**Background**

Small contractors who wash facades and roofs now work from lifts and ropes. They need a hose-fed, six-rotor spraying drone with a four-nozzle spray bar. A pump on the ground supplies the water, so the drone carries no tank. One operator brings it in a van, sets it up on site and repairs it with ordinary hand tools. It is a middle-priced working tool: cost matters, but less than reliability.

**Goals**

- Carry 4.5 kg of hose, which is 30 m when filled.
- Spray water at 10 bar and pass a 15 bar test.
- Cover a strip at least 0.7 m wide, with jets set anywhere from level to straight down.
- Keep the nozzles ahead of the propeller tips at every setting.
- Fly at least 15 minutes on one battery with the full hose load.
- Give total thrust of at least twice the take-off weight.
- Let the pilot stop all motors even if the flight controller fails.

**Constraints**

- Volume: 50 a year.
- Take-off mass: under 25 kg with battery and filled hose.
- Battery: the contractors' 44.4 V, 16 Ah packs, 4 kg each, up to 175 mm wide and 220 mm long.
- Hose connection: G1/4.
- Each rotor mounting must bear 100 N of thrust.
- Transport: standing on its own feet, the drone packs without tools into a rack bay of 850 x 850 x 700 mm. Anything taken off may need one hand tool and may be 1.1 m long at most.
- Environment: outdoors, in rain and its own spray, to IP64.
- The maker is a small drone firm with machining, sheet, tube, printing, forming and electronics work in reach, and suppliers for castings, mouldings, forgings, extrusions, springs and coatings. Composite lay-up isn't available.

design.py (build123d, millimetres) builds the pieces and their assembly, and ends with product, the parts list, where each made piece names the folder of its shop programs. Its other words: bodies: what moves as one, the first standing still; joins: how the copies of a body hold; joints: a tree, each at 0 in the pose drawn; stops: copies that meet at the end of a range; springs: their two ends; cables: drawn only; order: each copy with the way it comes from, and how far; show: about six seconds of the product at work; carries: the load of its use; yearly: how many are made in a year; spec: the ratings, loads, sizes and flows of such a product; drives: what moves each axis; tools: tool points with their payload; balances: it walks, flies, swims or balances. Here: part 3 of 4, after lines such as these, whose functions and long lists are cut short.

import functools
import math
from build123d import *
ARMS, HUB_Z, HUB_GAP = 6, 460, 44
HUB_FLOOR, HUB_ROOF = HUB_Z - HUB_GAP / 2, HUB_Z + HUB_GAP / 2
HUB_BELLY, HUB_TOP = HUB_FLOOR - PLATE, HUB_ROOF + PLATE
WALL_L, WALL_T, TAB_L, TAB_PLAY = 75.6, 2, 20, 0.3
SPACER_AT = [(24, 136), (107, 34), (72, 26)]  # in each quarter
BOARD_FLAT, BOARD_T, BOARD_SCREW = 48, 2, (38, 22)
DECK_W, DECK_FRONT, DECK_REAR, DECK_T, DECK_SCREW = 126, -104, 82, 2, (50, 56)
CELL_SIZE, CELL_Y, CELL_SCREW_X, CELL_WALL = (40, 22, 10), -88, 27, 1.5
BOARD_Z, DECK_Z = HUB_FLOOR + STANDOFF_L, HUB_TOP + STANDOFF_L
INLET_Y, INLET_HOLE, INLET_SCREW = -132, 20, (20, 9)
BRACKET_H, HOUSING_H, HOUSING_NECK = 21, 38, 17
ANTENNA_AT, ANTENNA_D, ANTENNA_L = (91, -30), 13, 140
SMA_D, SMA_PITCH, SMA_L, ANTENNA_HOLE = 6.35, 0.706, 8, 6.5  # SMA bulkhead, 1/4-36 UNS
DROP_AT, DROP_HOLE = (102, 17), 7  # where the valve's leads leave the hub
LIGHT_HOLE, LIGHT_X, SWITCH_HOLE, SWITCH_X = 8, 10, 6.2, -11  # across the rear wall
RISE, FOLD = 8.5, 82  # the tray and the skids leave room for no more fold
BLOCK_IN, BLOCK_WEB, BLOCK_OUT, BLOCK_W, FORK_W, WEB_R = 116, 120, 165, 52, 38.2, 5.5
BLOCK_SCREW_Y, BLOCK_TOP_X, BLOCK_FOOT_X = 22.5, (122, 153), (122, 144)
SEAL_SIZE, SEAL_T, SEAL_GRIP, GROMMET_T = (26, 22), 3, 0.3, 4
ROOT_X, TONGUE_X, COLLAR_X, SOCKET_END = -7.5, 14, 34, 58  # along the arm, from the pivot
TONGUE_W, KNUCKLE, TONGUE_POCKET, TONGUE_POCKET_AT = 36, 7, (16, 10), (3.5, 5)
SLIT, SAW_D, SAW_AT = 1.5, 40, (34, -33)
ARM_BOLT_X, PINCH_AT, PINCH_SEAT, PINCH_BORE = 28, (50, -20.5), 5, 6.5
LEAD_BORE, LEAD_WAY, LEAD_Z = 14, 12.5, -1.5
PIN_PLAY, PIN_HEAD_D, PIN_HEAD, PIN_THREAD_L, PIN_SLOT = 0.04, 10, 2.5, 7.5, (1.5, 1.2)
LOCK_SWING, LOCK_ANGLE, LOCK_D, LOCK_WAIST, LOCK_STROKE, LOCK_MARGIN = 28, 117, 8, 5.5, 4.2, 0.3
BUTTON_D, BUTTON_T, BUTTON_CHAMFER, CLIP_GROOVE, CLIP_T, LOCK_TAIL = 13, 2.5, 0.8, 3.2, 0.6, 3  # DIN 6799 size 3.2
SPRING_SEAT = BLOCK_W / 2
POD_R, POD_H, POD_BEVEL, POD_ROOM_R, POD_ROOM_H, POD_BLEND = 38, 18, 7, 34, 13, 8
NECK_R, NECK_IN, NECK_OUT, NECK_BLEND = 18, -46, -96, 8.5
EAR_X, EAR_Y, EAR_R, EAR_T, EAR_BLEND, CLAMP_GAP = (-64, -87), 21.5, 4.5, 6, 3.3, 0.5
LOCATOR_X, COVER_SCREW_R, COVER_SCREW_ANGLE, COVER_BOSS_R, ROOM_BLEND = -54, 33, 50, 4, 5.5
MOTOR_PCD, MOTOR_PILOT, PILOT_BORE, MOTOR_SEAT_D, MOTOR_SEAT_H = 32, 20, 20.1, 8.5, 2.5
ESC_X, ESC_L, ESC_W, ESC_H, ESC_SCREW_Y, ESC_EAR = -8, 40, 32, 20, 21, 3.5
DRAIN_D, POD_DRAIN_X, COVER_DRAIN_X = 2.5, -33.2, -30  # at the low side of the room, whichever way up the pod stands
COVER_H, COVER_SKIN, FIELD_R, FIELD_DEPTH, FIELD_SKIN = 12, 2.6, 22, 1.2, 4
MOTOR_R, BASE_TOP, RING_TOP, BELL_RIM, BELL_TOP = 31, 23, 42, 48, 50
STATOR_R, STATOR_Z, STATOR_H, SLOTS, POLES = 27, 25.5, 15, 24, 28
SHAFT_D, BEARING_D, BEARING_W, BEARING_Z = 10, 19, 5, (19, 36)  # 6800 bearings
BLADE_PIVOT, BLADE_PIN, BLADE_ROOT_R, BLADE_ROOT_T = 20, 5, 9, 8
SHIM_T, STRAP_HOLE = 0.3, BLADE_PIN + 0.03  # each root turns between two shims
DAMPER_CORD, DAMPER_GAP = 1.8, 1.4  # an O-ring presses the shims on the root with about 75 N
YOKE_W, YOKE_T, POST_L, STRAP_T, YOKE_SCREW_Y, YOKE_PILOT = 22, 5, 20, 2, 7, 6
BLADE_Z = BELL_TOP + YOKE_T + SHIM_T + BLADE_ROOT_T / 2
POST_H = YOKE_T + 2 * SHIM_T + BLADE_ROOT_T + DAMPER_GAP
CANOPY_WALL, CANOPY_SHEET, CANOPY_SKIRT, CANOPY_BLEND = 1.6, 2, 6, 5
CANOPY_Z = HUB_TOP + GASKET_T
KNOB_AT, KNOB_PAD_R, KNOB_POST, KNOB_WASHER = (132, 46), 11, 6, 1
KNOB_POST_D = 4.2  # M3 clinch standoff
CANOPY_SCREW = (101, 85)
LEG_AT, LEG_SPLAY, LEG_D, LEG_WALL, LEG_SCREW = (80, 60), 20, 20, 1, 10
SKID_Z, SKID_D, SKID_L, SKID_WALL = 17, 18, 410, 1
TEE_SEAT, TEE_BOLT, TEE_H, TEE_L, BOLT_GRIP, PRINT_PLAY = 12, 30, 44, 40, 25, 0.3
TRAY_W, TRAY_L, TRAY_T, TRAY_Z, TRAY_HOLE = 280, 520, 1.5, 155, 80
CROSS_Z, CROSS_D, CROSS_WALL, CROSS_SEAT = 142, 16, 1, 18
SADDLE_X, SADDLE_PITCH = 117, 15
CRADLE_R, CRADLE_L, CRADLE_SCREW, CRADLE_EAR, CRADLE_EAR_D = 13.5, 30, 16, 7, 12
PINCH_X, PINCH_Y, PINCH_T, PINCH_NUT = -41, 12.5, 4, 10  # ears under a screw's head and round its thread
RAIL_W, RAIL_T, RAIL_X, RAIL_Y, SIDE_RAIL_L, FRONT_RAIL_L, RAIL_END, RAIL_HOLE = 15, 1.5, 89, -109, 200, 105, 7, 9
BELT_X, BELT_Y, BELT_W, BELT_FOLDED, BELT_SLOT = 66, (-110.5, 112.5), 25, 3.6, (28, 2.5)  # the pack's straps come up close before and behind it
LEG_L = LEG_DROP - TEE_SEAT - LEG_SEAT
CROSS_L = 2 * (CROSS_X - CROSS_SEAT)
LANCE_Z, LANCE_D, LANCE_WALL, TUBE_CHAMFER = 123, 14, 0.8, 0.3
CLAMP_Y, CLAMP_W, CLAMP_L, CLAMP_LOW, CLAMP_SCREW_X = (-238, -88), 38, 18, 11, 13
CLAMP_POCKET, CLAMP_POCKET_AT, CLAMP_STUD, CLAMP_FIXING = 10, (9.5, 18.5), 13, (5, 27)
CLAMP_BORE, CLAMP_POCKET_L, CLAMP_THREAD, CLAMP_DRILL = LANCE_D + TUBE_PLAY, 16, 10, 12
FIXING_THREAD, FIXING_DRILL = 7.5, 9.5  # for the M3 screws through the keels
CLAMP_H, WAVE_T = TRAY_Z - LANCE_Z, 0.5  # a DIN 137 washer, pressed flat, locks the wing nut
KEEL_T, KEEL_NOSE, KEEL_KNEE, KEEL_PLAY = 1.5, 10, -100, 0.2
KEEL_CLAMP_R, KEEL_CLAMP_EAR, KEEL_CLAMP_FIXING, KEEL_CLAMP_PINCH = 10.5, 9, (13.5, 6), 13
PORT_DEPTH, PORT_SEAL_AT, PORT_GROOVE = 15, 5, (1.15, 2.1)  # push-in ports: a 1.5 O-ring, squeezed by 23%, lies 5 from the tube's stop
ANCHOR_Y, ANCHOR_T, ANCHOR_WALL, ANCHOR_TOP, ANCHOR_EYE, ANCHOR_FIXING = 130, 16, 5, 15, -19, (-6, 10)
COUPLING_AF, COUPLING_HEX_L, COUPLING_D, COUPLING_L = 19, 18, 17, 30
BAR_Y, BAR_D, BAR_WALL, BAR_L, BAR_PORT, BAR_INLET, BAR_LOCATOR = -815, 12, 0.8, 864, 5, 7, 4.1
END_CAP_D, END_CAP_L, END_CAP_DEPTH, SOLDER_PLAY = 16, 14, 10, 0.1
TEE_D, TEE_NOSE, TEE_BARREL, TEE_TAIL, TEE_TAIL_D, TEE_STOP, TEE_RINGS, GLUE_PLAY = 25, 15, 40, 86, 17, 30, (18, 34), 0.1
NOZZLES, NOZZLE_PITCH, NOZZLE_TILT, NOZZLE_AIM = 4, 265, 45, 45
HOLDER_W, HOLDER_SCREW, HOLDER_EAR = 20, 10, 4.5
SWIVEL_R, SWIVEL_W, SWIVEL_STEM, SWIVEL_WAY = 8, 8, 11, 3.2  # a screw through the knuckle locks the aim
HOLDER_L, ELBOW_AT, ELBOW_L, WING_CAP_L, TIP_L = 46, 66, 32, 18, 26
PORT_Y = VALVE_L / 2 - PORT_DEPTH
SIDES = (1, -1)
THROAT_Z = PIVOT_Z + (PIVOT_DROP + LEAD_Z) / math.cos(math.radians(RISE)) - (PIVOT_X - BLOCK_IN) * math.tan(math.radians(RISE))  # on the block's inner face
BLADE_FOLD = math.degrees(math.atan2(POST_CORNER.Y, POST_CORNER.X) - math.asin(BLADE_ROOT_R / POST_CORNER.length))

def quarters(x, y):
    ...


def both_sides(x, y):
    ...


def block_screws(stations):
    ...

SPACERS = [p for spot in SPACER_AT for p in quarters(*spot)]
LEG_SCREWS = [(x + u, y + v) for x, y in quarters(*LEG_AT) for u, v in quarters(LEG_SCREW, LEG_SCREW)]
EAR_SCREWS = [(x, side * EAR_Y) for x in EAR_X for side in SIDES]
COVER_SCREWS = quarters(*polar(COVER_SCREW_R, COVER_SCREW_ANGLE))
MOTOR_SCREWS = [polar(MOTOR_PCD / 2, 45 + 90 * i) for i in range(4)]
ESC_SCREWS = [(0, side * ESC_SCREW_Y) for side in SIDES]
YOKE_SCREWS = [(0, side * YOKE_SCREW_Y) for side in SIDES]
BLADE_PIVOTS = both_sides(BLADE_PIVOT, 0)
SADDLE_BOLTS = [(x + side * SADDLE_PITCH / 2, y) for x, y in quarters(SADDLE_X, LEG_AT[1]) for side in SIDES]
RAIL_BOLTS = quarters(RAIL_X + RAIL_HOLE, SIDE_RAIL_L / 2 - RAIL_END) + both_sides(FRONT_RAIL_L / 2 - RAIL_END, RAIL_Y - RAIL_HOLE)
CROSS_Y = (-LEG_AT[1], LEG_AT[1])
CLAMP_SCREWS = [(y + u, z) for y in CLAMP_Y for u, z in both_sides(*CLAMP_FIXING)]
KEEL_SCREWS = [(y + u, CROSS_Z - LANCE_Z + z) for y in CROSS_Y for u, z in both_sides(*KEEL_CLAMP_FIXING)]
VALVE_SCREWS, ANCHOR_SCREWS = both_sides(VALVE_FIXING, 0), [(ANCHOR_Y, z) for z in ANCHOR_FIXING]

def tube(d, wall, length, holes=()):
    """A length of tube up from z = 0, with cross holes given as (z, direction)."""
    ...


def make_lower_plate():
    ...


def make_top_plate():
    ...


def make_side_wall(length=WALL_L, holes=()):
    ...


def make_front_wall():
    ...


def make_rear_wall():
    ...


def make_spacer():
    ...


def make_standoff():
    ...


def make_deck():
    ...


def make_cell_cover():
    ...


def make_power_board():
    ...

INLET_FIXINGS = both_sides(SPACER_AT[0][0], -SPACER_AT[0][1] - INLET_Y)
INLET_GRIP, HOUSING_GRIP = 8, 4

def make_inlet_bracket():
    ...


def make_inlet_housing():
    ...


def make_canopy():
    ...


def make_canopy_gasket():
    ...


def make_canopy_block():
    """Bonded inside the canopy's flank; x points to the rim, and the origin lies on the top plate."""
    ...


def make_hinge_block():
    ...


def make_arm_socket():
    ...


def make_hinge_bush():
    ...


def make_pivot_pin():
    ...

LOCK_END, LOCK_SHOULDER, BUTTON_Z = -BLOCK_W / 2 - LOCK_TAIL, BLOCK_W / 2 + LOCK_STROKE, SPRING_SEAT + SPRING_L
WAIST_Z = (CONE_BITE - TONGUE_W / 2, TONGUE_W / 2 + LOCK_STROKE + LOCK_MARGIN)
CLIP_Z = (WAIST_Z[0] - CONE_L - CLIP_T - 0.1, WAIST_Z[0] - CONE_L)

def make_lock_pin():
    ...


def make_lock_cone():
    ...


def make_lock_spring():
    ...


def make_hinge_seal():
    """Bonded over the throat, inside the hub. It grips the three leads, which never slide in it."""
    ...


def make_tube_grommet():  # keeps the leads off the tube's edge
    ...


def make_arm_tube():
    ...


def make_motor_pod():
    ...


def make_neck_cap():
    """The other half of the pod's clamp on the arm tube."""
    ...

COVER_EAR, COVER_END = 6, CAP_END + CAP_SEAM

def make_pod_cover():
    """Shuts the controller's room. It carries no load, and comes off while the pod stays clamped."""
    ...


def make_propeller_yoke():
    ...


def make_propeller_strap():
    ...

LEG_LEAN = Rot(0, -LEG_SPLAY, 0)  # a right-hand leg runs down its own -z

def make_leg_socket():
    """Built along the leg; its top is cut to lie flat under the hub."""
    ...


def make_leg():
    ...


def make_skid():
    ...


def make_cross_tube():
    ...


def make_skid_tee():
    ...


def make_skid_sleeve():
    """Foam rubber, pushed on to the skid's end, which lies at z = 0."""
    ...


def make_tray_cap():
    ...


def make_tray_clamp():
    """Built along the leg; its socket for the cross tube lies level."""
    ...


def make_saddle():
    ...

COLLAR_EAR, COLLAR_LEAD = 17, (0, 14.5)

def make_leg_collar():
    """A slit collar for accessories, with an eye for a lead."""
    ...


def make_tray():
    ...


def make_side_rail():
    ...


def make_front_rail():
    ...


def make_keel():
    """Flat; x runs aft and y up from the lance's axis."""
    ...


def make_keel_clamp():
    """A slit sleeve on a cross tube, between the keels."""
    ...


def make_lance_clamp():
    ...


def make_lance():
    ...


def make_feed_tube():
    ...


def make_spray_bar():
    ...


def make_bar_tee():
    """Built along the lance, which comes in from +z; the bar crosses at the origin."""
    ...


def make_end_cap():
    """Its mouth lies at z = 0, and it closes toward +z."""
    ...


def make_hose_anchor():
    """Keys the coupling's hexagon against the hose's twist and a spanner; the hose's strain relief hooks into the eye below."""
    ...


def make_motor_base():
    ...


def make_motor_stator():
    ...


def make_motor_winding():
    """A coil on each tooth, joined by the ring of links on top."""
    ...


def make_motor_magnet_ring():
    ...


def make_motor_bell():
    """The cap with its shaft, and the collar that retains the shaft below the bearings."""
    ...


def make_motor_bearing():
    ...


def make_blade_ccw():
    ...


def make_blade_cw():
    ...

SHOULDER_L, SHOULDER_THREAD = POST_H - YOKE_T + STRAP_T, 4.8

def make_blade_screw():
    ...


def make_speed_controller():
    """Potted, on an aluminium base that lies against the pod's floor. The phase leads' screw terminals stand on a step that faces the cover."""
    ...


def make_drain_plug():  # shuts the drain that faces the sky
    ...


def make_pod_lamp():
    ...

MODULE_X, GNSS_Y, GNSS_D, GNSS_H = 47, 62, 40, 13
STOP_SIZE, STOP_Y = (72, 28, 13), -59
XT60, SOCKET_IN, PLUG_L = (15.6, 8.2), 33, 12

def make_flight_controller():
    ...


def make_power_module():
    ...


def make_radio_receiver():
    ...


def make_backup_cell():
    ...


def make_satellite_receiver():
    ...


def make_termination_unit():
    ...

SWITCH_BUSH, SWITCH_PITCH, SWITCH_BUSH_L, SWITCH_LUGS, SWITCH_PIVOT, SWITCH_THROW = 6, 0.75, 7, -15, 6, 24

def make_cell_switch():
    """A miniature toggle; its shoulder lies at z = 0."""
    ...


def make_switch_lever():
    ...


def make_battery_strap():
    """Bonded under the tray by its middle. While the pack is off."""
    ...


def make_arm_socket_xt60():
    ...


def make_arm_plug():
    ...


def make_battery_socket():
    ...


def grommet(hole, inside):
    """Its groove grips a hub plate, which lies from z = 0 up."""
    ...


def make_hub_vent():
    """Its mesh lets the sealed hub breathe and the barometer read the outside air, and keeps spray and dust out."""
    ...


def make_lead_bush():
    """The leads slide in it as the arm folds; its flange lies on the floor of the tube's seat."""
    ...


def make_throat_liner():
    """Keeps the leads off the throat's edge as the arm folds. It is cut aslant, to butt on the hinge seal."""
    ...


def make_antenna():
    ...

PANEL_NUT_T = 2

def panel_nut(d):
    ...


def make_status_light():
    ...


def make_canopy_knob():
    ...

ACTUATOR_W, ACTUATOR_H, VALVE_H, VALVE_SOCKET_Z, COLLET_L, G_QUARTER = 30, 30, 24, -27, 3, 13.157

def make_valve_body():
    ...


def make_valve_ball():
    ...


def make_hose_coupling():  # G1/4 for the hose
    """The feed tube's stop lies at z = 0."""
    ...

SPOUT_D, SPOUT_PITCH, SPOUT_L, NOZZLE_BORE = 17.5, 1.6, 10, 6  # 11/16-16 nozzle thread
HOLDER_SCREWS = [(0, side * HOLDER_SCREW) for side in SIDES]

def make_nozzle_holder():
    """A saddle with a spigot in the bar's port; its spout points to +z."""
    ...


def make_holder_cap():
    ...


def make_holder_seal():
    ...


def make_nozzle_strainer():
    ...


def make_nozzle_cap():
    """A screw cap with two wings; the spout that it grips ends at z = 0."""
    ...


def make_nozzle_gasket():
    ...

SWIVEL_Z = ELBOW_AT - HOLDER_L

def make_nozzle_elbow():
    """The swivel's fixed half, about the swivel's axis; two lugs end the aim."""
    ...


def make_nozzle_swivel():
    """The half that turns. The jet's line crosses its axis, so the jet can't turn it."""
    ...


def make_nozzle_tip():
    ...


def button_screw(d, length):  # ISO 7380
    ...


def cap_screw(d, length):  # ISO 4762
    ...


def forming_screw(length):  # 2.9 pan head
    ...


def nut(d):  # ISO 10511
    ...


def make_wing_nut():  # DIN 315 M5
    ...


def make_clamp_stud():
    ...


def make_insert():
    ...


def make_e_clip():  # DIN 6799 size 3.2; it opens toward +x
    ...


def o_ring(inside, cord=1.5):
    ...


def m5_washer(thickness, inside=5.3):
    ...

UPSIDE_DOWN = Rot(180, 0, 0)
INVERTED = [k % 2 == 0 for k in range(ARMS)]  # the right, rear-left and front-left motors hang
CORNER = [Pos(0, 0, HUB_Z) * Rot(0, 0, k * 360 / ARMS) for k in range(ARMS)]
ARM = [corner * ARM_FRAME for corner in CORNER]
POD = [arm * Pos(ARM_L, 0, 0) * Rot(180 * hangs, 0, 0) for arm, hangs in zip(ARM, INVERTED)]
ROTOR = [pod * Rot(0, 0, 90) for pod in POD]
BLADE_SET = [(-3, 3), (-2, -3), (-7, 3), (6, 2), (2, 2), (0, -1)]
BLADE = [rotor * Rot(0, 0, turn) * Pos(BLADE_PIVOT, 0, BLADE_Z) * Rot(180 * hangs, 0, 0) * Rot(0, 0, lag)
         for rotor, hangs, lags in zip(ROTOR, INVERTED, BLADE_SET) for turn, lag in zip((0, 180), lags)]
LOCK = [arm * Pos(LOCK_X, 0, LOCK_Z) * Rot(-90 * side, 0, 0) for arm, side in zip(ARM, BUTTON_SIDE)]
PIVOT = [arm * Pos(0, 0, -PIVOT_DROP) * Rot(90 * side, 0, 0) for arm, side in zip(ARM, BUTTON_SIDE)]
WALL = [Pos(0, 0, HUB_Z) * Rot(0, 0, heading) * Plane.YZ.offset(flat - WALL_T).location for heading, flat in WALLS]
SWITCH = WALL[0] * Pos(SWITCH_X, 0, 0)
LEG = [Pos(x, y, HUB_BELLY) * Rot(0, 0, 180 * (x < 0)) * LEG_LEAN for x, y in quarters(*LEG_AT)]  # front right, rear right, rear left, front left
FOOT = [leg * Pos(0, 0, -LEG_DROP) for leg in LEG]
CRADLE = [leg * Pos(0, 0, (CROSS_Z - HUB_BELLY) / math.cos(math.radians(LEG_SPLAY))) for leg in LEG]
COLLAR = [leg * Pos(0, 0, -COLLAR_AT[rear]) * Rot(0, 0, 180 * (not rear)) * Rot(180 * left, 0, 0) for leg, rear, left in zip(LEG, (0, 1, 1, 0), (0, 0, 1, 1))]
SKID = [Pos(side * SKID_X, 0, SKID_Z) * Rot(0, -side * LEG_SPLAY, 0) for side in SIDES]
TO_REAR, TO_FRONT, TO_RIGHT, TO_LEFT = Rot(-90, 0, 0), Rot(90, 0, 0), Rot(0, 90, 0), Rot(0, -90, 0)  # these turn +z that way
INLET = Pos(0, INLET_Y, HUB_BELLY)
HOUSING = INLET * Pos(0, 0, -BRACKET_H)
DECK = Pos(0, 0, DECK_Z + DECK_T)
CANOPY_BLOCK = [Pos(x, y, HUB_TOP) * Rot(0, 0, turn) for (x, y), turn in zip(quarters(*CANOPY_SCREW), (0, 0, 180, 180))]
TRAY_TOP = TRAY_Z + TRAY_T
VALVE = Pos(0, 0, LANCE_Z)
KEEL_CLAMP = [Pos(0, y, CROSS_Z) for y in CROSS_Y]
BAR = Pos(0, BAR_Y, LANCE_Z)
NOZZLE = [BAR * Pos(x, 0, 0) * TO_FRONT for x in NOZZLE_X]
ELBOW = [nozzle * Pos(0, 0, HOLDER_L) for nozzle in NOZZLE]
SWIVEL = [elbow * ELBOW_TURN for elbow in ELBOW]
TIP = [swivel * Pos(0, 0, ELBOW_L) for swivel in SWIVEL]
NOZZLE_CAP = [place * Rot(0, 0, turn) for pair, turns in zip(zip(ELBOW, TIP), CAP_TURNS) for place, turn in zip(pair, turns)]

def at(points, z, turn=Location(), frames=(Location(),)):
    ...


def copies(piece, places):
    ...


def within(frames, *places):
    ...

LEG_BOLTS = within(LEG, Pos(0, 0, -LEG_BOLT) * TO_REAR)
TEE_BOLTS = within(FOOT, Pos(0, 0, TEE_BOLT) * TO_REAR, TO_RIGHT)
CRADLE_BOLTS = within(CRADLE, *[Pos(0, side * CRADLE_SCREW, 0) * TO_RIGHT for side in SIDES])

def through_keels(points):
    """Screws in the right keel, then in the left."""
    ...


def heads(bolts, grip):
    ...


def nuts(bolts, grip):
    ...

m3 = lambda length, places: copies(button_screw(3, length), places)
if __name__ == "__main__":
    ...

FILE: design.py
    assembly = Compound(children=[
        Pos(0, 0, HUB_BELLY) * make_lower_plate(),  # Lower plate-1
        Pos(0, 0, HUB_ROOF) * make_top_plate(),  # Top plate-1
        WALL[0] * make_rear_wall(),  # Rear wall-1
        WALL[1] * make_front_wall(),  # Front wall-1
        *copies(make_side_wall(), WALL[2:]),  # Side wall
        *copies(make_spacer(), at(SPACERS, HUB_FLOOR)),  # Spacer
        *m3(8, at(SPACERS, HUB_TOP) + at([p for p in SPACERS if p[1] != -SPACER_AT[0][1]], HUB_BELLY, UPSIDE_DOWN)),  # Spacer screw
        *copies(make_standoff(), at(quarters(*BOARD_SCREW), HUB_FLOOR) + at(quarters(*DECK_SCREW), HUB_TOP)),  # Standoff
        *m3(6, at(quarters(*BOARD_SCREW), HUB_BELLY, UPSIDE_DOWN) + at(quarters(*DECK_SCREW), HUB_ROOF, UPSIDE_DOWN)),  # Standoff screw
        *m3(6, at(quarters(*BOARD_SCREW), BOARD_Z + BOARD_T) + at(quarters(*DECK_SCREW), DECK_Z + DECK_T)),  # Board screw
        Pos(0, 0, BOARD_Z) * make_power_board(),  # Power board-1
        *copies(make_arm_socket_xt60(), within(CORNER, Pos(0, 0, BOARD_Z + BOARD_T + XT60[1] / 2 - HUB_Z))),  # Power outlet
        *copies(make_arm_plug(), within(CORNER, Pos(0, 0, BOARD_Z + BOARD_T + XT60[1] / 2 - HUB_Z))),  # Power plug
        Pos(0, 0, DECK_Z) * make_deck(),  # Deck-1
        DECK * make_flight_controller(),  # Flight controller-1
        DECK * Pos(-MODULE_X, 0, 0) * make_power_module(),  # Power module-1
        DECK * Pos(MODULE_X, 0, 0) * make_radio_receiver(),  # Radio receiver-1
        DECK * Pos(0, GNSS_Y, 0) * make_satellite_receiver(),  # Satellite receiver-1
        DECK * Pos(0, CELL_Y, 0) * make_backup_cell(),  # Backup cell-1
        DECK * Pos(0, CELL_Y, 0) * make_cell_cover(),  # Cell cover-1
        *m3(8, at(both_sides(CELL_SCREW_X, CELL_Y), CELL_WALL, frames=[DECK])),  # Cell bolt
        *copies(nut(3), at(both_sides(CELL_SCREW_X, CELL_Y), DECK_Z, UPSIDE_DOWN)),  # Cell nut
        DECK * Pos(0, STOP_Y, 0) * make_termination_unit(),  # Termination unit-1
        WALL[0] * Pos(LIGHT_X, 0, WALL_T) * make_status_light(),  # Status light-1
        SWITCH * make_cell_switch(),  # Cell switch-1
        SWITCH * Pos(0, 0, SWITCH_PIVOT) * Rot(0, -SWITCH_THROW / 2, 0) * make_switch_lever(),  # Switch lever-1
        SWITCH * Pos(0, 0, WALL_T) * panel_nut(SWITCH_BUSH),  # Switch nut-1
        *copies(make_antenna(), at(both_sides(*ANTENNA_AT), HUB_BELLY)),  # Antenna
        *copies(panel_nut(SMA_D), at(both_sides(*ANTENNA_AT), HUB_FLOOR)),  # Antenna nut
        *copies(grommet(DROP_HOLE, 3.5), at(both_sides(*DROP_AT), HUB_BELLY) + at(both_sides(*DROP_AT) + both_sides(*ANTENNA_AT), HUB_ROOF)),  # Lead grommet
        INLET * grommet(INLET_HOLE, 14),  # Inlet grommet-1
        Pos(0, 0, HUB_FLOOR) * make_hub_vent(),  # Hub vent-1
        INLET * make_inlet_bracket(),  # Inlet bracket-1
        *copies(cap_screw(3, 16), at(INLET_FIXINGS, -INLET_GRIP, UPSIDE_DOWN, [INLET])),  # Bracket screw
        HOUSING * make_inlet_housing(),  # Inlet housing-1
        *copies(forming_screw(13), at(both_sides(*INLET_SCREW), -HOUSING_GRIP, UPSIDE_DOWN, [HOUSING])),  # Housing screw
        HOUSING * Pos(0, 0, -HOUSING_H) * make_battery_socket(),  # Battery socket-1
        Pos(0, 0, HUB_TOP) * make_canopy_gasket(),  # Canopy gasket-1
        Pos(0, 0, CANOPY_Z) * make_canopy(),  # Canopy-1
        *copies(make_canopy_block(), CANOPY_BLOCK),  # Canopy block
        *copies(make_insert(), within(CANOPY_BLOCK, UPSIDE_DOWN)),  # Canopy insert
        *m3(8, at(quarters(*CANOPY_SCREW), HUB_ROOF, UPSIDE_DOWN)),  # Canopy screw
        *copies(tube(KNOB_POST_D, 0.6, KNOB_POST), at(both_sides(*KNOB_AT), HUB_ROOF)),  # Knob post
        *copies(tube(9, 3, KNOB_WASHER), at(both_sides(*KNOB_AT), HUB_ROOF + KNOB_POST + CANOPY_WALL)),  # Knob washer
        *copies(make_canopy_knob(), at(both_sides(*KNOB_AT), HUB_ROOF + KNOB_POST + CANOPY_WALL + KNOB_WASHER)),  # Canopy knob

        *copies(make_hinge_block(), CORNER),  # Hinge block
        *m3(8, at(block_screws(BLOCK_FOOT_X), HUB_BELLY - HUB_Z, UPSIDE_DOWN, CORNER) + at(block_screws(BLOCK_TOP_X), HUB_TOP - HUB_Z, frames=CORNER)),  # Block screw

        *copies(make_hinge_seal(), within(CORNER, Pos(BLOCK_IN - SEAL_T, 0, THROAT_Z) * Plane.YZ.location)),  # Hinge seal
        *copies(make_throat_liner(), within(CORNER, Pos(BLOCK_IN, 0, THROAT_Z) * Rot(0, -RISE, 0))),  # Throat liner
        *copies(make_arm_socket(), ARM),  # Arm socket
        *copies(make_hinge_bush(), within(PIVOT, Pos(0, 0, TONGUE_W / 2), UPSIDE_DOWN * Pos(0, 0, TONGUE_W / 2))),  # Hinge bush
        *copies(make_lead_bush(), within(ARM, Pos(TONGUE_X, 0, LEAD_Z) * TO_RIGHT)),  # Lead bush
        *copies(make_pivot_pin(), heads(PIVOT, BLOCK_W)),  # Pivot pin
        *copies(nut(5), nuts(PIVOT, BLOCK_W)),  # Pivot nut
        *copies(make_lock_pin(), LOCK),  # Lock pin
        *copies(make_lock_cone(), within(LOCK, Pos(0, 0, WAIST_Z[0]))),  # Lock cone
        *copies(make_lock_spring(), within(LOCK, Pos(0, 0, SPRING_SEAT))),  # Lock spring
        *copies(make_e_clip(), within(LOCK, Pos(0, 0, CLIP_Z[1] - CLIP_T) * Rot(0, 0, 180))),  # Lock clip
        *copies(make_arm_tube(), within(ARM, Plane.YZ.offset(TONGUE_X).location)),  # Arm tube
        *m3(4, within(ARM, *[Pos(ARM_BOLT_X, side * TONGUE_W / 2, 0) * turn for side, turn in zip(SIDES, (TO_REAR, TO_FRONT))])),  # Arm bolt
        *copies(cap_screw(3, 12), within(ARM, Pos(PINCH_AT[0], PINCH_SEAT, PINCH_AT[1]) * TO_REAR)),  # Socket screw
        *copies(make_tube_grommet(), within(POD, Plane.YZ.offset(NECK_IN - GROMMET_T).location)),  # Tube grommet

        *copies(make_motor_pod(), POD),  # Motor pod
        *m3(5, at([(LOCATOR_X, 0)], NECK_R, frames=POD)),  # Locating screw
        *copies(make_neck_cap(), within(POD, UPSIDE_DOWN)),  # Neck cap
        *copies(make_pod_cover(), POD),  # Pod cover
        *copies(make_drain_plug(), [pod * (Pos(COVER_DRAIN_X, 0, -COVER_H) * UPSIDE_DOWN if hangs else Pos(POD_DRAIN_X, 0, POD_H)) for pod, hangs in zip(POD, INVERTED)]),  # Drain plug
        *copies(cap_screw(3, 12), at(EAR_SCREWS, -EAR_T, UPSIDE_DOWN, POD)),  # Neck screw
        *copies(cap_screw(3, 12), at(COVER_SCREWS, -COVER_EAR, UPSIDE_DOWN, POD)),  # Cover screw
        *copies(make_pod_lamp(), POD),  # Pod lamp
        *copies(make_speed_controller(), POD),  # Speed controller
        *copies(cap_screw(3, 8), at(ESC_SCREWS, POD_ROOM_H - ESC_EAR, UPSIDE_DOWN, POD)),  # Controller screw
        *copies(make_motor_base(), POD),  # Motor base
        *copies(make_motor_stator(), POD),  # Motor stator
        *copies(make_motor_winding(), POD),  # Motor winding
        *copies(make_motor_bearing(), within(POD, *[Pos(0, 0, z) for z in BEARING_Z])),  # Motor bearing
        *copies(button_screw(4, 8), at(MOTOR_SCREWS, POD_ROOM_H + MOTOR_SEAT_H, UPSIDE_DOWN, POD)),  # Motor screw
        *copies(make_motor_bell(), ROTOR),  # Motor bell
        *copies(make_motor_magnet_ring(), ROTOR),  # Motor magnet ring
        *copies(make_propeller_yoke(), within(ROTOR, Pos(0, 0, BELL_TOP))),  # Propeller yoke
        *copies(make_propeller_strap(), within(ROTOR, Pos(0, 0, BELL_TOP + POST_H))),  # Propeller strap
        *m3(22, at(YOKE_SCREWS, BELL_TOP + POST_H + STRAP_T, frames=ROTOR)),  # Yoke screw
        *copies(make_blade_screw(), at(BLADE_PIVOTS, BELL_TOP + POST_H + STRAP_T, frames=ROTOR)),  # Blade screw
        *copies(m5_washer(SHIM_T, BLADE_PIN + 0.1), at(BLADE_PIVOTS, BELL_TOP + YOKE_T, frames=ROTOR) + at(BLADE_PIVOTS, BLADE_Z + BLADE_ROOT_T / 2, frames=ROTOR)),  # Blade shim
        *copies(o_ring(BLADE_PIN, DAMPER_CORD), at(BLADE_PIVOTS, BELL_TOP + POST_H - DAMPER_GAP / 2, frames=ROTOR)),  # Blade damper
        *copies(make_blade_ccw(), [place for i, place in enumerate(BLADE) if INVERTED[i // 2]]),  # Lower blade
        *copies(make_blade_cw(), [place for i, place in enumerate(BLADE) if not INVERTED[i // 2]]),  # Upper blade

        *copies(make_leg_socket(), LEG),  # Leg socket
        *m3(8, at(LEG_SCREWS, HUB_FLOOR)),  # Leg screw
        *copies(make_leg(), within(FOOT, Pos(0, 0, TEE_SEAT))),  # Leg
        *m3(30, heads(LEG_BOLTS + TEE_BOLTS, BOLT_GRIP) + at(SADDLE_BOLTS, TRAY_TOP)),  # Gear bolt
        *copies(nut(3), nuts(LEG_BOLTS + TEE_BOLTS, BOLT_GRIP) + at(SADDLE_BOLTS, TRAY_TOP - BOLT_GRIP, UPSIDE_DOWN)),  # Gear nut
        *copies(make_leg_collar(), COLLAR),  # Leg collar
        *copies(forming_screw(13), within(COLLAR, Pos(COLLAR_EAR, -PINCH_T, 0) * TO_FRONT)),  # Collar screw
        *copies(make_skid_tee(), FOOT),  # Skid tee
        *copies(make_skid(), within(SKID, TO_REAR * Pos(0, 0, -SKID_L / 2))),  # Skid
        *copies(make_skid_sleeve(), within(SKID, TO_REAR * Pos(0, 0, SKID_L / 2), TO_FRONT * Pos(0, 0, SKID_L / 2))),  # Skid sleeve
        Pos(0, 0, TRAY_Z) * make_tray(),  # Tray-1
        *copies(make_side_rail(), [Pos(side * RAIL_X, 0, TRAY_TOP) * Rot(0, 0, -side * 90) for side in SIDES]),  # Side rail
        Pos(0, RAIL_Y, TRAY_TOP) * Rot(0, 0, 180) * make_front_rail(),  # Front rail-1
        *m3(8, at(RAIL_BOLTS, TRAY_TOP + RAIL_T)),  # Rail bolt
        *copies(nut(3), at(RAIL_BOLTS, TRAY_Z, UPSIDE_DOWN)),  # Rail nut
        *copies(make_battery_strap(), at(both_sides(BELT_X, 0), TRAY_Z)),  # Battery strap
        *copies(make_cross_tube(), [Pos(0, y, CROSS_Z) * Plane.YZ.offset(-CROSS_L / 2).location for y in CROSS_Y]),  # Cross tube
        *copies(make_saddle(), at(quarters(SADDLE_X, LEG_AT[1]), CROSS_Z)),  # Saddle
        *copies(make_tray_clamp(), CRADLE),  # Tray clamp
        *copies(forming_screw(13), at([(PINCH_X, side * PINCH_Y) for side in SIDES], PINCH_T, frames=within(CRADLE, LEG_LEAN.inverse()))),  # Pinch screw
        *copies(make_tray_cap(), CRADLE),  # Tray cap
        *copies(button_screw(4, 20), heads(CRADLE_BOLTS, 2 * CRADLE_EAR)),  # Cradle bolt
        *copies(nut(4), nuts(CRADLE_BOLTS, 2 * CRADLE_EAR)),  # Cradle nut

        *copies(make_keel(), [VALVE * Plane.YZ.offset(x).location for x in (CLAMP_W / 2, -CLAMP_W / 2 - KEEL_T)]),  # Keel
        *copies(make_keel_clamp(), KEEL_CLAMP),  # Keel clamp
        *copies(forming_screw(9.5), through_keels(KEEL_SCREWS)),  # Keel screw
        *copies(forming_screw(13), at([(0, KEEL_CLAMP_PINCH)], -PINCH_T, UPSIDE_DOWN, KEEL_CLAMP)),  # Keel pinch screw
        *copies(make_lance_clamp(), [VALVE * Pos(0, y, 0) for y in CLAMP_Y]),  # Lance clamp
        *copies(cap_screw(4, 20), at([(CLAMP_SCREW_X, y) for y in CLAMP_Y], -CLAMP_LOW, UPSIDE_DOWN, [VALVE])),  # Lance screw
        Pos(0, CLAMP_Y[0], TRAY_Z - CLAMP_STUD + 25) * make_clamp_stud(),  # Clamp stud-1
        Pos(0, CLAMP_Y[0], TRAY_TOP) * m5_washer(WAVE_T),  # Wing nut washer-1
        Pos(0, CLAMP_Y[0], TRAY_TOP + WAVE_T) * make_wing_nut(),  # Wing nut-1
        *m3(8, through_keels(CLAMP_SCREWS)),  # Clamp screw
        VALVE * Pos(0, -PORT_Y, 0) * TO_FRONT * make_lance(),  # Lance-1
        VALVE * Pos(0, -PORT_Y - PORT_SEAL_AT, 0) * TO_FRONT * o_ring(LANCE_D),  # Lance seal-1
        VALVE * make_valve_body(),  # Valve body-1
        VALVE * make_valve_ball(),  # Valve ball-1
        *m3(8, through_keels(VALVE_SCREWS)),  # Valve screw
        VALVE * Pos(0, PORT_Y, 0) * TO_REAR * make_feed_tube(),  # Feed tube-1
        VALVE * Pos(0, ANCHOR_Y, 0) * make_hose_anchor(),  # Hose anchor-1
        *copies(forming_screw(9.5), through_keels(ANCHOR_SCREWS)),  # Anchor bolt
        VALVE * Pos(0, ANCHOR_Y, 0) * TO_REAR * make_hose_coupling(),  # Hose coupling-1
        *copies(o_ring(BAR_D), at([(0, PORT_Y + PORT_SEAL_AT), (0, ANCHOR_Y - PORT_SEAL_AT)], 0, TO_REAR, [VALVE])),  # Tube seal
        BAR * TO_REAR * make_bar_tee(),  # Bar tee-1
        BAR * TO_FRONT * Pos(0, 0, TEE_NOSE) * button_screw(4, 10),  # Tee screw-1
        BAR * TO_RIGHT * Pos(0, 0, -BAR_L / 2) * make_spray_bar(),  # Spray bar-1
        *copies(make_end_cap(), [BAR * way * Pos(0, 0, BAR_L / 2 - END_CAP_DEPTH) for way in (TO_RIGHT, TO_LEFT)]),  # End cap
        *copies(make_nozzle_holder(), NOZZLE),  # Nozzle holder
        *copies(make_holder_seal(), NOZZLE),  # Holder seal
        *copies(make_holder_cap(), within(NOZZLE, UPSIDE_DOWN)),  # Holder cap
        *copies(forming_screw(13), at(HOLDER_SCREWS, -HOLDER_EAR, UPSIDE_DOWN, NOZZLE)),  # Holder screw
        *copies(make_nozzle_strainer(), ELBOW),  # Nozzle strainer
        *copies(make_nozzle_gasket(), [place for pair in zip(ELBOW, TIP) for place in pair]),  # Nozzle gasket
        *copies(make_nozzle_cap(), NOZZLE_CAP),  # Nozzle cap
        *copies(make_nozzle_elbow(), within(ELBOW, Pos(0, 0, SWIVEL_Z))),  # Nozzle elbow
        *copies(make_nozzle_swivel(), SWIVEL),  # Nozzle swivel
        *m3(2 * SWIVEL_W, within(ELBOW, Pos(SWIVEL_W, 0, SWIVEL_Z) * TO_RIGHT)),  # Swivel screw
        *copies(make_nozzle_tip(), TIP),  # Nozzle tip
    ])


# ---------------------------------------------------------------- The product
def of(name, k=0, each=1):
    """The names of a piece's copies at its k-th place."""
    return [f"{name}-{k * each + i + 1}" for i in range(each)]


def one(name, k=0):
    return f"{name}-{k + 1}"


def spot(frame, x=0, y=0, z=0):
    return [round(v, 3) for v in (frame * Pos(x, y, z)).position]


def way(frame, x=0, y=0, z=0):
    return [round(v, 6) for v in ((frame * Pos(x, y, z)).position - frame.position).normalized()]


def blade(k, i):
    return one("Lower blade" if INVERTED[k] else "Upper blade", k // 2 * 2 + i)


def thread(d, pitch, start, end, male=False):
    return {"male": male, "d": d, "pitch": pitch, "from": list(start), "to": list(end)}


def made(name, material, finish, **more):
    return {name: {"folder": name.lower().replace(" ", "_"), "material": material, "finish": finish, **more}}


def bought(name, what, finish=None, material=None, grams=None, **more):
    given = {"finish": finish, "material": material, "grams": grams}
    return {name: {"bought": what, **{key: value for key, value in given.items() if value}, **more}}


ALUMINIUM, ANODISED, BLACK, SCREW_BLACK = "aluminium 6061-T6", "black anodised", "#1a1a1b plastic", "blackened steel"
MOTOR = "sealed brushless outrunner motor 24N28P 180 KV, 50 V 1700 W"
NOZZLE_SET = "clamp-on nozzle set for 12 mm tube with a 5 mm port: body, strainer, screw caps, locking swivel and fan tip, 20 bar"
BALL_VALVE = "motorised ball valve DN8 with gear motor and push-in ports 12 and 14, 12 V 3 W, 20 bar"
TOGGLE = "sealed miniature toggle switch with M6 x 0.75 bush, 28 V 3 A"
# The plates and long tubes don't fit the tumbler: their edges are brushed by hand before they are anodised
PIECES = {
    **made("Lower plate", "aluminium 7075-T6", ANODISED), **made("Top plate", "aluminium 7075-T6", ANODISED), **made("Tray", "aluminium 7075-T6", ANODISED),
    **made("Keel", "aluminium 7075-T6", ANODISED), **made("Keel clamp", "PA12", BLACK), **made("Neck cap", ALUMINIUM, ANODISED),
    **made("Side wall", "phenolic laminate", BLACK), **made("Front wall", "phenolic laminate", BLACK), **made("Rear wall", "phenolic laminate", BLACK), **made("Deck", "phenolic laminate", BLACK),
    **made("Spacer", ALUMINIUM, "red anodised"), **made("Standoff", ALUMINIUM, "red anodised"), **made("Power board", "FR4", "green plastic"),
    **made("Cell cover", "PA12", BLACK), **made("Inlet bracket", "PA12", BLACK), **made("Inlet housing", "PA12", "#5c5e5a plastic"),
    **made("Canopy", "ABS", "#1488cc paint"), **made("Canopy gasket", "foam", "black rubber"), **made("Canopy block", "PA12", BLACK),
    **made("Hinge block", ALUMINIUM, ANODISED), **made("Arm socket", "aluminium 7075-T6", ANODISED), **made("Hinge bush", "acetal (POM)", BLACK),
    **made("Pivot pin", "stainless steel 420", "stainless steel", threads=[thread(5, 0.8, (0, 0, -BLOCK_W), (0, 0, -BLOCK_W - PIN_THREAD_L), True)]),
    **made("Lock pin", "stainless steel 420", "stainless steel"), **made("Lock cone", "stainless steel 420", "stainless steel"), **made("Lock spring", "stainless steel 304", "stainless steel"),
    **made("Hinge seal", "rubber EPDM", "black rubber"), **made("Tube grommet", "foam", "black rubber"), **made("Arm tube", ALUMINIUM, ANODISED),
    **made("Motor pod", ALUMINIUM, ANODISED), **made("Pod cover", "PA12", BLACK), **made("Propeller yoke", ALUMINIUM, ANODISED), **made("Propeller strap", "aluminium 7075-T6", ANODISED),
    **made("Leg socket", ALUMINIUM, ANODISED), **made("Leg", ALUMINIUM, ANODISED), **made("Skid", ALUMINIUM, ANODISED), **made("Cross tube", ALUMINIUM, ANODISED),
    **made("Leg collar", "PA12", BLACK), **made("Skid tee", "PA12", BLACK), **made("Skid sleeve", "foam", "black rubber"),
    **made("Saddle", "PA12", BLACK), **made("Tray clamp", "PA12", BLACK), **made("Tray cap", "PA12", BLACK),
    **made("Side rail", "aluminium 6063-T6", "aluminium"), **made("Front rail", "aluminium 6063-T6", "aluminium"),
    **made("Lance clamp", ALUMINIUM, ANODISED, threads=[thread(5, 0.8, (0, 0, CLAMP_H), (0, 0, CLAMP_H - CLAMP_STUD)), thread(4, 0.7, (CLAMP_SCREW_X, 0, SLIT / 2), (CLAMP_SCREW_X, 0, CLAMP_THREAD))]),
    **made("Lance", "stainless steel 316", SCREW_BLACK), **made("Feed tube", "stainless steel 316", SCREW_BLACK), **made("Spray bar", "stainless steel 316", "stainless steel"),
    **made("Hose anchor", "PA12", BLACK), **made("Bar tee", "PVC", BLACK), **made("End cap", "brass C360", "brass"),

    **bought("Motor base", MOTOR, "aluminium", ALUMINIUM, 38, threads=[thread(4, 0.7, (x, y, POD_H), (x, y, STATOR_Z)) for x, y in MOTOR_SCREWS]),
    **bought("Motor stator", MOTOR, "steel", "electrical steel M270-35A", 105), **bought("Motor winding", MOTOR, "copper", "copper", 48),
    **bought("Motor bearing", MOTOR, "stainless steel", "stainless steel 420", 5), **bought("Motor magnet ring", MOTOR, ANODISED, "mild steel S235", 68),
    **bought("Motor bell", MOTOR, "aluminium", ALUMINIUM, 50, threads=[thread(3, 0.5, (x, y, BELL_TOP), (x, y, BELL_TOP - 6.5)) for x, y in YOKE_SCREWS]),
    **bought("Speed controller", "potted field-oriented speed controller 12S, 50 V 80 A", "#26282c plastic", grams=55),
    **bought("Pod lamp", "LED position lamp 12 V 0.5 W", "#3c3838 plastic", "PC", 2),
    **bought("Lower blade", "folding propeller blade 23 x 8.8 inch, anticlockwise", "#242426 plastic", "PA6-GF30", 32),
    **bought("Upper blade", "folding propeller blade 23 x 8.8 inch, clockwise", "#242426 plastic", "PA6-GF30", 32),
    **bought("Blade screw", "shoulder screw 5 x 12, M4, A4-80, with locking patch", SCREW_BLACK, "stainless steel 316", 3, threads=[thread(4, 0.7, (0, 0, -SHOULDER_L), (0, 0, -SHOULDER_L - SHOULDER_THREAD), True)]),
    **bought("Blade damper", "ORING 5x1.8", material="rubber EPDM"),
    **bought("Blade shim", "DIN 988 shim washer 5 x 10 x 0.3", "stainless steel", "stainless steel 304", 0.14),
    **bought("Power outlet", "XT60PW keyed board socket 60 A", "#e8b818 plastic", "PA6", 4), **bought("Power plug", "XT60 keyed plug 60 A", "#e8b818 plastic", "PA6", 4),
    **bought("Battery socket", "keyed two-pole anti-spark battery socket 60 V, 90 A steady, 250 A peak", "#c8691e plastic", "PA6", 22),
    **bought("Flight controller", "flight controller with inertial unit and barometer, 5 V 4 W", "#33363b plastic", grams=75),
    **bought("Power module", "power module 60 V to 5 V and 12 V, 3 A each, with pack voltage output 1:21", "#33363b plastic", grams=35),
    **bought("Radio receiver", "2.4 GHz radio receiver 5 V 1 W", BLACK, grams=18), **bought("Satellite receiver", "satellite receiver with compass 5 V 0.5 W", "white plastic", grams=30),
    **bought("Termination unit", "flight termination receiver with six throttle cut-offs, cell charger, power path and cell monitor, 5 V 2.5 W", "#b01e24 plastic", grams=35),
    **bought("Cell switch", TOGGLE, BLACK, "PA6", 4, threads=[thread(SWITCH_BUSH, SWITCH_PITCH, (0, 0, 0), (0, 0, SWITCH_BUSH_L), True)]), **bought("Switch lever", TOGGLE, "chrome", "brass C360", 0.6),
    **bought("Switch nut", "panel nut M6 x 0.75", "chrome", "brass C360", 0.4, threads=[thread(SWITCH_BUSH, SWITCH_PITCH, (0, 0, 0), (0, 0, PANEL_NUT_T))]),
    **bought("Backup cell", "lithium cell 3.7 V 800 mAh with protection board and thermistor", "#2a5caa plastic", grams=18),
    **bought("Status light", "LED status light 5 V 0.5 W", "white plastic", "PC", 3),
    **bought("Antenna", "rod antenna with SMA bulkhead", BLACK, "ABS", 16, threads=[thread(SMA_D, SMA_PITCH, (0, 0, 0), (0, 0, SMA_L), True)]),
    **bought("Antenna nut", "SMA panel nut 1/4-36", "brass", "brass C360", 0.4, threads=[thread(SMA_D, SMA_PITCH, (0, 0, 0), (0, 0, PANEL_NUT_T))]),
    **bought("Lead grommet", "rubber grommet 7 x 3.5", "black rubber", "rubber EPDM", 0.3), **bought("Inlet grommet", "rubber grommet 20 x 14", "black rubber", "rubber EPDM", 1.5),
    **bought("Lead bush", "flanged nylon cable bush 14 x 12.5 x 21.5", BLACK, "PA6", 1), **bought("Drain plug", "silicone blanking plug for a 2.5 mm hole", "black rubber", "silicone", 0.05),
    **bought("Hub vent", "self-adhesive air vent 12 x 20 of water-repellent mesh, 260 rayl, IP64", BLACK, "PET", 0.1),
    **bought("Throat liner", "rubber sleeving 12 x 15, cut to length", "black rubber", "rubber EPDM", 0.5),
    **bought("Battery strap", "hook-and-loop cinch strap 25 x 800, 300 N", "#141414 plastic", "PA6", 15),
    **bought("Valve body", BALL_VALVE, BLACK, "PA6-GF30", 110,
             threads=[thread(3, 0.5, (side * CLAMP_W / 2, y, z), (side * (CLAMP_W / 2 - FIXING_THREAD), y, z)) for side in SIDES for y, z in VALVE_SCREWS]),
    **bought("Valve ball", BALL_VALVE, "stainless steel", "stainless steel 316", 13),
    **bought("Hose coupling", "push-in connector 12 mm to G1/4 female, 20 bar", "stainless steel", "stainless steel 316", 38,
             threads=[thread(G_QUARTER, 1.337, (0, 0, COUPLING_L - PORT_DEPTH), (0, 0, COUPLING_L - PORT_DEPTH - 11))]),
    **bought("Nozzle holder", NOZZLE_SET, BLACK, "PP", 12, threads=[thread(SPOUT_D, SPOUT_PITCH, (0, 0, HOLDER_L - SPOUT_L), (0, 0, HOLDER_L), True)]),
    **bought("Nozzle cap", NOZZLE_SET, BLACK, "acetal (POM)", 6, threads=[thread(SPOUT_D, SPOUT_PITCH, (0, 0, -SPOUT_L), (0, 0, 2))]),
    **bought("Nozzle elbow", NOZZLE_SET, BLACK, "PP", 3, threads=[thread(3, 0.5, (-SWIVEL_W / 2, 0, 0), (-SWIVEL_W, 0, 0))]),
    **bought("Nozzle swivel", NOZZLE_SET, BLACK, "PP", 4, threads=[thread(SPOUT_D, SPOUT_PITCH, (0, 0, ELBOW_L - SPOUT_L), (0, 0, ELBOW_L), True)]),
    **bought("Swivel screw", NOZZLE_SET, SCREW_BLACK, "stainless steel 316", 1.2, threads=[thread(3, 0.5, (0, 0, -SWIVEL_W), (0, 0, -2 * SWIVEL_W), True)]),
    **bought("Holder cap", "nozzle body's clamp cap for 12 mm tube", BLACK, "PP", 2), **bought("Holder seal", "nozzle body's saddle gasket 4.8 x 9 x 1.5", "black rubber", "rubber FKM", 0.15),
    **bought("Nozzle tip", NOZZLE_SET, "#e2c514 plastic", "acetal (POM)", 3), **bought("Nozzle strainer", NOZZLE_SET, "stainless steel", "stainless steel 316", 1),
    **bought("Nozzle gasket", NOZZLE_SET, "black rubber", "rubber FKM", 0.7),
    **bought("Lance seal", "ORING 14x1.5", material="rubber FKM"), **bought("Tube seal", "ORING 12x1.5", material="rubber FKM"),
    **bought("Canopy knob", "knurled thumb screw M3x6", SCREW_BLACK, "stainless steel 304", 2, threads=[thread(3, 0.5, (0, 0, 0), (0, 0, -6), True)]),
    **bought("Knob post", "STANDOFF M3x6", "stainless steel", "stainless steel 420"), **bought("Canopy insert", "INSERT M3x6"), **bought("Lock clip", "DIN6799 3.2", "stainless steel", "stainless spring steel 301"),
    **bought("Knob washer", "rubber sealing washer 3 x 9 x 1", "black rubber", "rubber EPDM", 0.1),
    **bought("Wing nut", "DIN315 M5", "stainless steel", "stainless steel 304"), **bought("Wing nut washer", "DIN137 M5", "stainless steel", "stainless spring steel 301"),
    **bought("Clamp stud", "ROD M5x25", "stainless steel", "stainless steel 304"),
}
# Screws are blackened A2-70; each one that has no locknut and runs in metal is set with medium threadlocker
for size, names in {
    "ISO7380 M3x4": ["Arm bolt"], "ISO7380 M3x5": ["Locating screw"], "ISO7380 M3x6": ["Standoff screw", "Board screw"],
    "ISO7380 M3x8": ["Spacer screw", "Block screw", "Canopy screw", "Leg screw", "Rail bolt", "Cell bolt", "Clamp screw", "Valve screw"],
    "ISO7380 M3x22": ["Yoke screw"], "ISO7380 M3x30": ["Gear bolt"], "ISO7380 M4x8": ["Motor screw"], "ISO7380 M4x10": ["Tee screw"], "ISO7380 M4x20": ["Cradle bolt"],
    "ISO4762 M3x8": ["Controller screw"], "ISO4762 M3x12": ["Socket screw", "Neck screw", "Cover screw"], "ISO4762 M3x16": ["Bracket screw"], "ISO4762 M4x20": ["Lance screw"],
    "TAPPING 2.9x9.5": ["Keel screw", "Anchor bolt"], "TAPPING 2.9x13": ["Collar screw", "Pinch screw", "Housing screw", "Keel pinch screw", "Holder screw"],
    "ISO10511 M3": ["Gear nut", "Rail nut", "Cell nut"], "ISO10511 M4": ["Cradle nut"], "ISO7040 M5": ["Pivot nut"],
}.items():
    for name in names:
        PIECES.update(bought(name, size, SCREW_BLACK, "stainless steel 304"))

# The blades are laid inward before an arm folds: the rotor's turn, and the blades' lay. A hanging motor's pair is turned to pass the legs and the tray
STOW = [(12, -92), (0, 90), (-52, -90), (0, 90), (65, -90), (0, 90)]
BODIES, JOINTS, STOPS, SPRINGS, DRIVES, STOWED = {"frame": ["Lower plate-1"]}, [], [], [], [], {}
JOINS = [
    ["Canopy gasket-1", "Top plate-1", "glue"], ["Battery socket-1", "Inlet housing-1", "glue"], ["Status light-1", "Rear wall-1", "glue"], ["Hub vent-1", "Lower plate-1", "glue"],
    # These stand on double-sided foam tape, and peel off to be changed
    *[[one(name), "Deck-1", "glue"] for name in ("Flight controller", "Power module", "Radio receiver", "Satellite receiver", "Termination unit")],
    *[[post, "Top plate-1", "press"] for post in of("Knob post", 0, 2)],  # self-clinching, of the hardened kind for sheet up to 88 HRB
    *[["Lance-1", clamp, "clamp"] for clamp in of("Lance clamp", 0, 2)], ["Bar tee-1", "Lance-1", "glue"], ["Bar tee-1", "Spray bar-1", "glue"],
    *[[cap, "Spray bar-1", "solder"] for cap in of("End cap", 0, 2)],  # tin-silver, with a flux for stainless
    *[[one("Keel clamp", i), one("Cross tube", i), "clamp"] for i in range(2)], *[[strap, "Tray-1", "glue"] for strap in of("Battery strap", 0, 2)],
]
for i in range(4):  # the knurled inserts are melted in, not pressed cold
    JOINS += [[one("Canopy block", i), "Canopy-1", "glue"], [one("Canopy insert", i), one("Canopy block", i), "press"], [one("Skid sleeve", i), one("Skid", i // 2), "press"],
              [one("Tray clamp", i), one("Cross tube", (0, 1, 1, 0)[i]), "clamp"], *[[one(name, i), one("Leg", i), "clamp"] for name in ("Leg collar", "Tray clamp", "Tray cap")]]

for k in range(ARMS):
    arm, rotor, lock, blades = f"arm {k + 1}", f"rotor {k + 1}", f"lock {k + 1}", [f"blade {k + 1}{side}" for side in "ab"]
    BODIES[arm] = [copy for name, each in (
        ("Arm socket", 1), ("Hinge bush", 2), ("Lead bush", 1), ("Arm tube", 1), ("Arm bolt", 2), ("Socket screw", 1), ("Tube grommet", 1), ("Motor pod", 1), ("Locating screw", 1),
        ("Neck cap", 1), ("Pod cover", 1), ("Drain plug", 1), ("Neck screw", 4), ("Cover screw", 4), ("Pod lamp", 1), ("Speed controller", 1), ("Controller screw", 2), ("Motor base", 1), ("Motor stator", 1),
        ("Motor winding", 1), ("Motor bearing", 2), ("Motor screw", 4)) for copy in of(name, k, each)]
    BODIES[rotor] = [*(one(name, k) for name in ("Motor bell", "Motor magnet ring", "Propeller yoke", "Propeller strap")),
                     *of("Yoke screw", k, 2), *of("Blade screw", k, 2), *of("Blade shim", k, 2), *of("Blade shim", k + ARMS, 2), *of("Blade damper", k, 2)]
    BODIES[lock] = [one("Lock pin", k), one("Lock cone", k), one("Lock clip", k)]
    JOINS += [*[[bush, one("Arm socket", k), "press"] for bush in of("Hinge bush", k, 2)], [one("Lead bush", k), one("Arm socket", k), "press"],
              *[[one(name, k), one("Hinge block", k), "glue"] for name in ("Hinge seal", "Throat liner")],
              *[[one("Arm tube", k), one(name, k), "clamp"] for name in ("Arm socket", "Motor pod", "Neck cap")], [one("Tube grommet", k), one("Arm tube", k), "press"],
              [one("Drain plug", k), one("Pod cover" if INVERTED[k] else "Motor pod", k), "press"], [one("Pod lamp", k), one("Pod cover", k), "glue"], [one("Power outlet", k), "Power board-1", "solder"],
              [one("Power plug", k), one("Power outlet", k), "press"]]  # the plug is held by its sprung contacts, and pulls out by hand
    turn, lay = STOW[k]
    stowed = {lock: LOCK_STROKE, rotor: turn, blades[0]: lay - BLADE_SET[k][0], blades[1]: -lay - BLADE_SET[k][1]}
    STOWED.update(stowed)
    JOINTS += [
        {"name": lock, "type": "slide", "on": "frame", "moves": lock, "at": spot(LOCK[k]), "axis": way(LOCK[k], z=-1), "range": [0, LOCK_STROKE]},
        {"name": f"fold {k + 1}", "type": "hinge", "on": "frame", "moves": arm, "at": spot(PIVOT[k]), "axis": way(ARM[k], y=1), "range": [0, FOLD],
         "after": stowed, "holds_by": [one("Lock cone", k), one("Arm socket", k)]},
        {"name": rotor, "type": "hinge", "on": arm, "moves": rotor, "at": spot(POD[k], z=STATOR_Z), "axis": way(ARM[k], z=1)},
    ]
    for i, name in enumerate(blades):
        BODIES[name] = [blade(k, i)]
        ends = [round(side * BLADE_FOLD - BLADE_SET[k][i], 1) for side in (-1, 1)]
        JOINTS.append({"name": name, "type": "hinge", "on": rotor, "moves": name, "at": spot(BLADE[2 * k + i]), "axis": way(ARM[k], z=1),
                       "range": ends, "holds_by": [one("Blade shim", 2 * (k + ARMS) + i), blade(k, i)]})
        STOPS += [{"joint": name, "at": end, "between": [blade(k, i), one("Propeller yoke", k)]} for end in ends]
    STOPS += [{"joint": lock, "at": 0, "between": [one("Lock cone", k), one("Arm socket", k)]}, {"joint": lock, "at": LOCK_STROKE, "between": [one("Lock pin", k), one("Hinge block", k)]},
              {"joint": f"fold {k + 1}", "at": 0, "between": [one("Arm socket", k), one("Hinge block", k)]}, {"joint": f"fold {k + 1}", "at": FOLD, "between": [one("Arm socket", k), one("Lock pin", k)]}]
    SPRINGS.append({"copy": one("Lock spring", k), "from": ["frame", spot(LOCK[k], z=SPRING_SEAT)], "to": [lock, spot(LOCK[k], z=BUTTON_Z)]})
    DRIVES.append({"joint": rotor, "by": [one("Motor stator", k), one("Motor magnet ring", k)], "rated": 0.8, "peak": 2.5, "speed": 6300 * 6})

for i in range(NOZZLES):
    name = f"nozzle {i + 1}"
    BODIES[name] = [one("Nozzle swivel", i), one("Nozzle tip", i), one("Nozzle cap", 2 * i + 1), one("Nozzle gasket", 2 * i + 1)]
    JOINTS.append({"name": name, "type": "hinge", "on": "frame", "moves": name, "at": spot(SWIVEL[i]), "axis": [1, 0, 0], "range": [-NOZZLE_AIM, NOZZLE_AIM],
                   "holds_by": [one("Swivel screw", i), one("Nozzle swivel", i)]})
    STOPS += [{"joint": name, "at": side * NOZZLE_AIM, "between": [one("Nozzle swivel", i), one("Nozzle elbow", i)]} for side in SIDES]
    JOINS += [*[[one(half, i), "Spray bar-1", "clamp"] for half in ("Nozzle holder", "Holder cap")],
              [one("Nozzle strainer", i), one("Nozzle holder", i), "press"]]  # pushed in by a finger, and lifted out to be cleaned
BODIES["cell switch"] = ["Switch lever-1"]
JOINTS.append({"name": "cell switch", "type": "hinge", "on": "frame", "moves": "cell switch", "at": spot(SWITCH, z=SWITCH_PIVOT), "axis": way(SWITCH, y=1), "range": [0, SWITCH_THROW],
               "holds_by": ["Cell switch-1", "Switch lever-1"]})
BODIES["valve"] = ["Valve ball-1"]
JOINTS.append({"name": "valve", "type": "hinge", "on": "frame", "moves": "valve", "at": spot(VALVE), "axis": [0, 0, 1], "range": [0, 90]})
DRIVES.append({"joint": "valve", "by": ["Valve body-1", "Valve ball-1"], "rated": 1.5, "peak": 2, "speed": 45})


def put(names, source, travel=30):
    return {"put": [names] if isinstance(names, str) else list(names), "from": list(source), "travel": travel}


def group(name, first, *steps):
    return {"group": name, "steps": [{"put": [first] if isinstance(first, str) else first}, *steps]}


def bolted(bolt, locknut, frame, length):
    return [put(bolt, way(frame, z=1), length + 5), put(locknut, way(frame, z=-1), 8)]


def from_both_sides(name, each):
    return [put(of(name, i, each), source, 12) for i, source in enumerate((RIGHT, LEFT))]


UP, DOWN, FRONT, REAR, RIGHT, LEFT = (0, 0, 1), (0, 0, -1), (0, -1, 0), (0, 1, 0), (1, 0, 0), (-1, 0, 0)
ORDER = [
    {"put": ["Lower plate-1"]},
    put(of("Lead grommet", 0, 2), UP, 10), put("Hub vent-1", UP, 10),
    put(of("Leg socket", 0, 4), DOWN), put(of("Leg screw", 0, 16), UP),
    put(of("Spacer", 0, 12) + of("Standoff", 0, 4), UP), put(of("Spacer screw", 0, 22)[12:] + of("Standoff screw", 0, 4), DOWN),
    group("inlet", "Inlet housing-1", put("Battery socket-1", DOWN)),
    put("Inlet bracket-1", FRONT, 60), put(of("Bracket screw", 0, 2), DOWN, 40), put("Inlet grommet-1", UP, 10), put("@inlet", DOWN), put(of("Housing screw", 0, 2), DOWN, 55),
]
for i, leg in enumerate(LEG):
    ORDER += [put(one("Leg", i), way(leg, z=-1), 50), *bolted(one("Gear bolt", i), one("Gear nut", i), LEG_BOLTS[i], 30)]
ORDER += [put(of("Antenna", 0, 2), DOWN, 12), put(of("Antenna nut", 0, 2), UP, 10)]
for k in range(ARMS):
    ORDER += [
        group(f"hinge {k + 1}", one("Arm socket", k), put(one("Hinge bush", 2 * k), way(PIVOT[k], z=1), 15), put(one("Hinge bush", 2 * k + 1), way(PIVOT[k], z=-1), 15),
              put(one("Lead bush", k), way(ARM[k], x=1), 70), put(one("Hinge block", k), way(ARM[k], x=-1), 60), *bolted(one("Pivot pin", k), one("Pivot nut", k), PIVOT[k], 60),
              put(one("Lock spring", k), way(LOCK[k], z=1), 15), put(one("Lock pin", k), way(LOCK[k], z=1), 70), put(one("Lock cone", k), way(LOCK[k], z=-1), 16),
              put(one("Lock clip", k), way(LOCK[k], x=1), 12), put(one("Throat liner", k), way(ARM[k], x=-1), 12), put(one("Hinge seal", k), way(CORNER[k], x=-1), 10)),
        put(f"@hinge {k + 1}", UP, 60),
    ]
ORDER += [
    put(of("Block screw", 0, 24), DOWN),
    group("board", "Power board-1", put(of("Power outlet", 0, ARMS), UP, 10)), put("@board", UP, 50), put(of("Board screw", 0, 4), UP),
    *[put(one("Power plug", k), way(CORNER[k], x=1), 9) for k in range(ARMS)],
    group("rear wall", "Rear wall-1", put("Status light-1", REAR, 10), put(["Cell switch-1", "Switch lever-1"], FRONT, 20), put("Switch nut-1", REAR, 18)),
    put("@rear wall", UP, 50), put(["Front wall-1", *of("Side wall", 0, 4)], UP, 50),
    group("roof", "Top plate-1", put(of("Knob post", 0, 2), DOWN, 10), put(of("Lead grommet", 0, 6)[2:], UP, 10), put(of("Standoff", 1, 4), UP), put(of("Standoff screw", 1, 4), DOWN)),
    put("@roof", UP), put(of("Block screw", 1, 24) + of("Spacer screw", 0, 12), UP),
    group("deck", "Deck-1", put([one(name) for name in ("Flight controller", "Power module", "Radio receiver", "Satellite receiver", "Termination unit", "Backup cell")], UP),
          put("Cell cover-1", UP), put(of("Cell bolt", 0, 2), UP), put(of("Cell nut", 0, 2), DOWN)),
    put("@deck", UP), put(of("Board screw", 1, 4), UP), put("Canopy gasket-1", UP),
    group("canopy", "Canopy-1", put(of("Canopy block", 0, 4), DOWN), put(of("Canopy insert", 0, 4), DOWN, 10)),
    put("@canopy", UP, 60), put(of("Canopy screw", 0, 4), DOWN, 12), put(of("Knob washer", 0, 2), UP, 10), put(of("Canopy knob", 0, 2), UP, 12),
]
for i, leg in enumerate(LEG):
    ORDER += [put(one("Leg collar", i), way(leg, z=-1), LEG_L), put(one("Collar screw", i), way(COLLAR[i], y=-1), 12),
              put(one("Skid tee", i), way(leg, z=-1), 40), *bolted(one("Gear bolt", 4 + 2 * i), one("Gear nut", 4 + 2 * i), TEE_BOLTS[2 * i], 30)]
ORDER += [put(of("Skid", 0, 2), FRONT, SKID_L), put(["Skid sleeve-1", "Skid sleeve-3"], REAR, 70), put(["Skid sleeve-2", "Skid sleeve-4"], FRONT, 70)]
for i in range(4):
    ORDER += bolted(one("Gear bolt", 5 + 2 * i), one("Gear nut", 5 + 2 * i), TEE_BOLTS[2 * i + 1], 30)
ORDER += [
    group("keels", "Keel-1", put(of("Lance clamp", 0, 2) + of("Keel clamp", 0, 2), LEFT), put("Keel-2", LEFT), *from_both_sides("Clamp screw", 4), *from_both_sides("Keel screw", 4)),
    group("tray", "Tray-1", put([*of("Side rail", 0, 2), "Front rail-1"], UP), put(of("Rail bolt", 0, 6), UP), put(of("Rail nut", 0, 6), DOWN),
          put(of("Saddle", 0, 4) + of("Battery strap", 0, 2), DOWN), put("@keels", DOWN), put(of("Cross tube", 0, 2), RIGHT, CROSS_L),
          put([*of("Gear bolt", 0, 20)[12:], "Clamp stud-1"], UP, 35), put("Wing nut washer-1", UP), put("Wing nut-1", UP),
          put(of("Gear nut", 0, 20)[12:], DOWN, 8), put(of("Keel pinch screw", 0, 2), DOWN, 15),
          put(of("Tray clamp", 0, 2), RIGHT, 35), put(of("Tray clamp", 1, 2), LEFT, 35), put(of("Pinch screw", 0, 8), UP, 12)),
    put("@tray", DOWN, 60),
]
for i, cradle in enumerate(CRADLE):
    ORDER += [put(one("Tray cap", i), way(cradle, x=1), 20), *bolted(of("Cradle bolt", i, 2), of("Cradle nut", i, 2), CRADLE_BOLTS[2 * i], 20)]
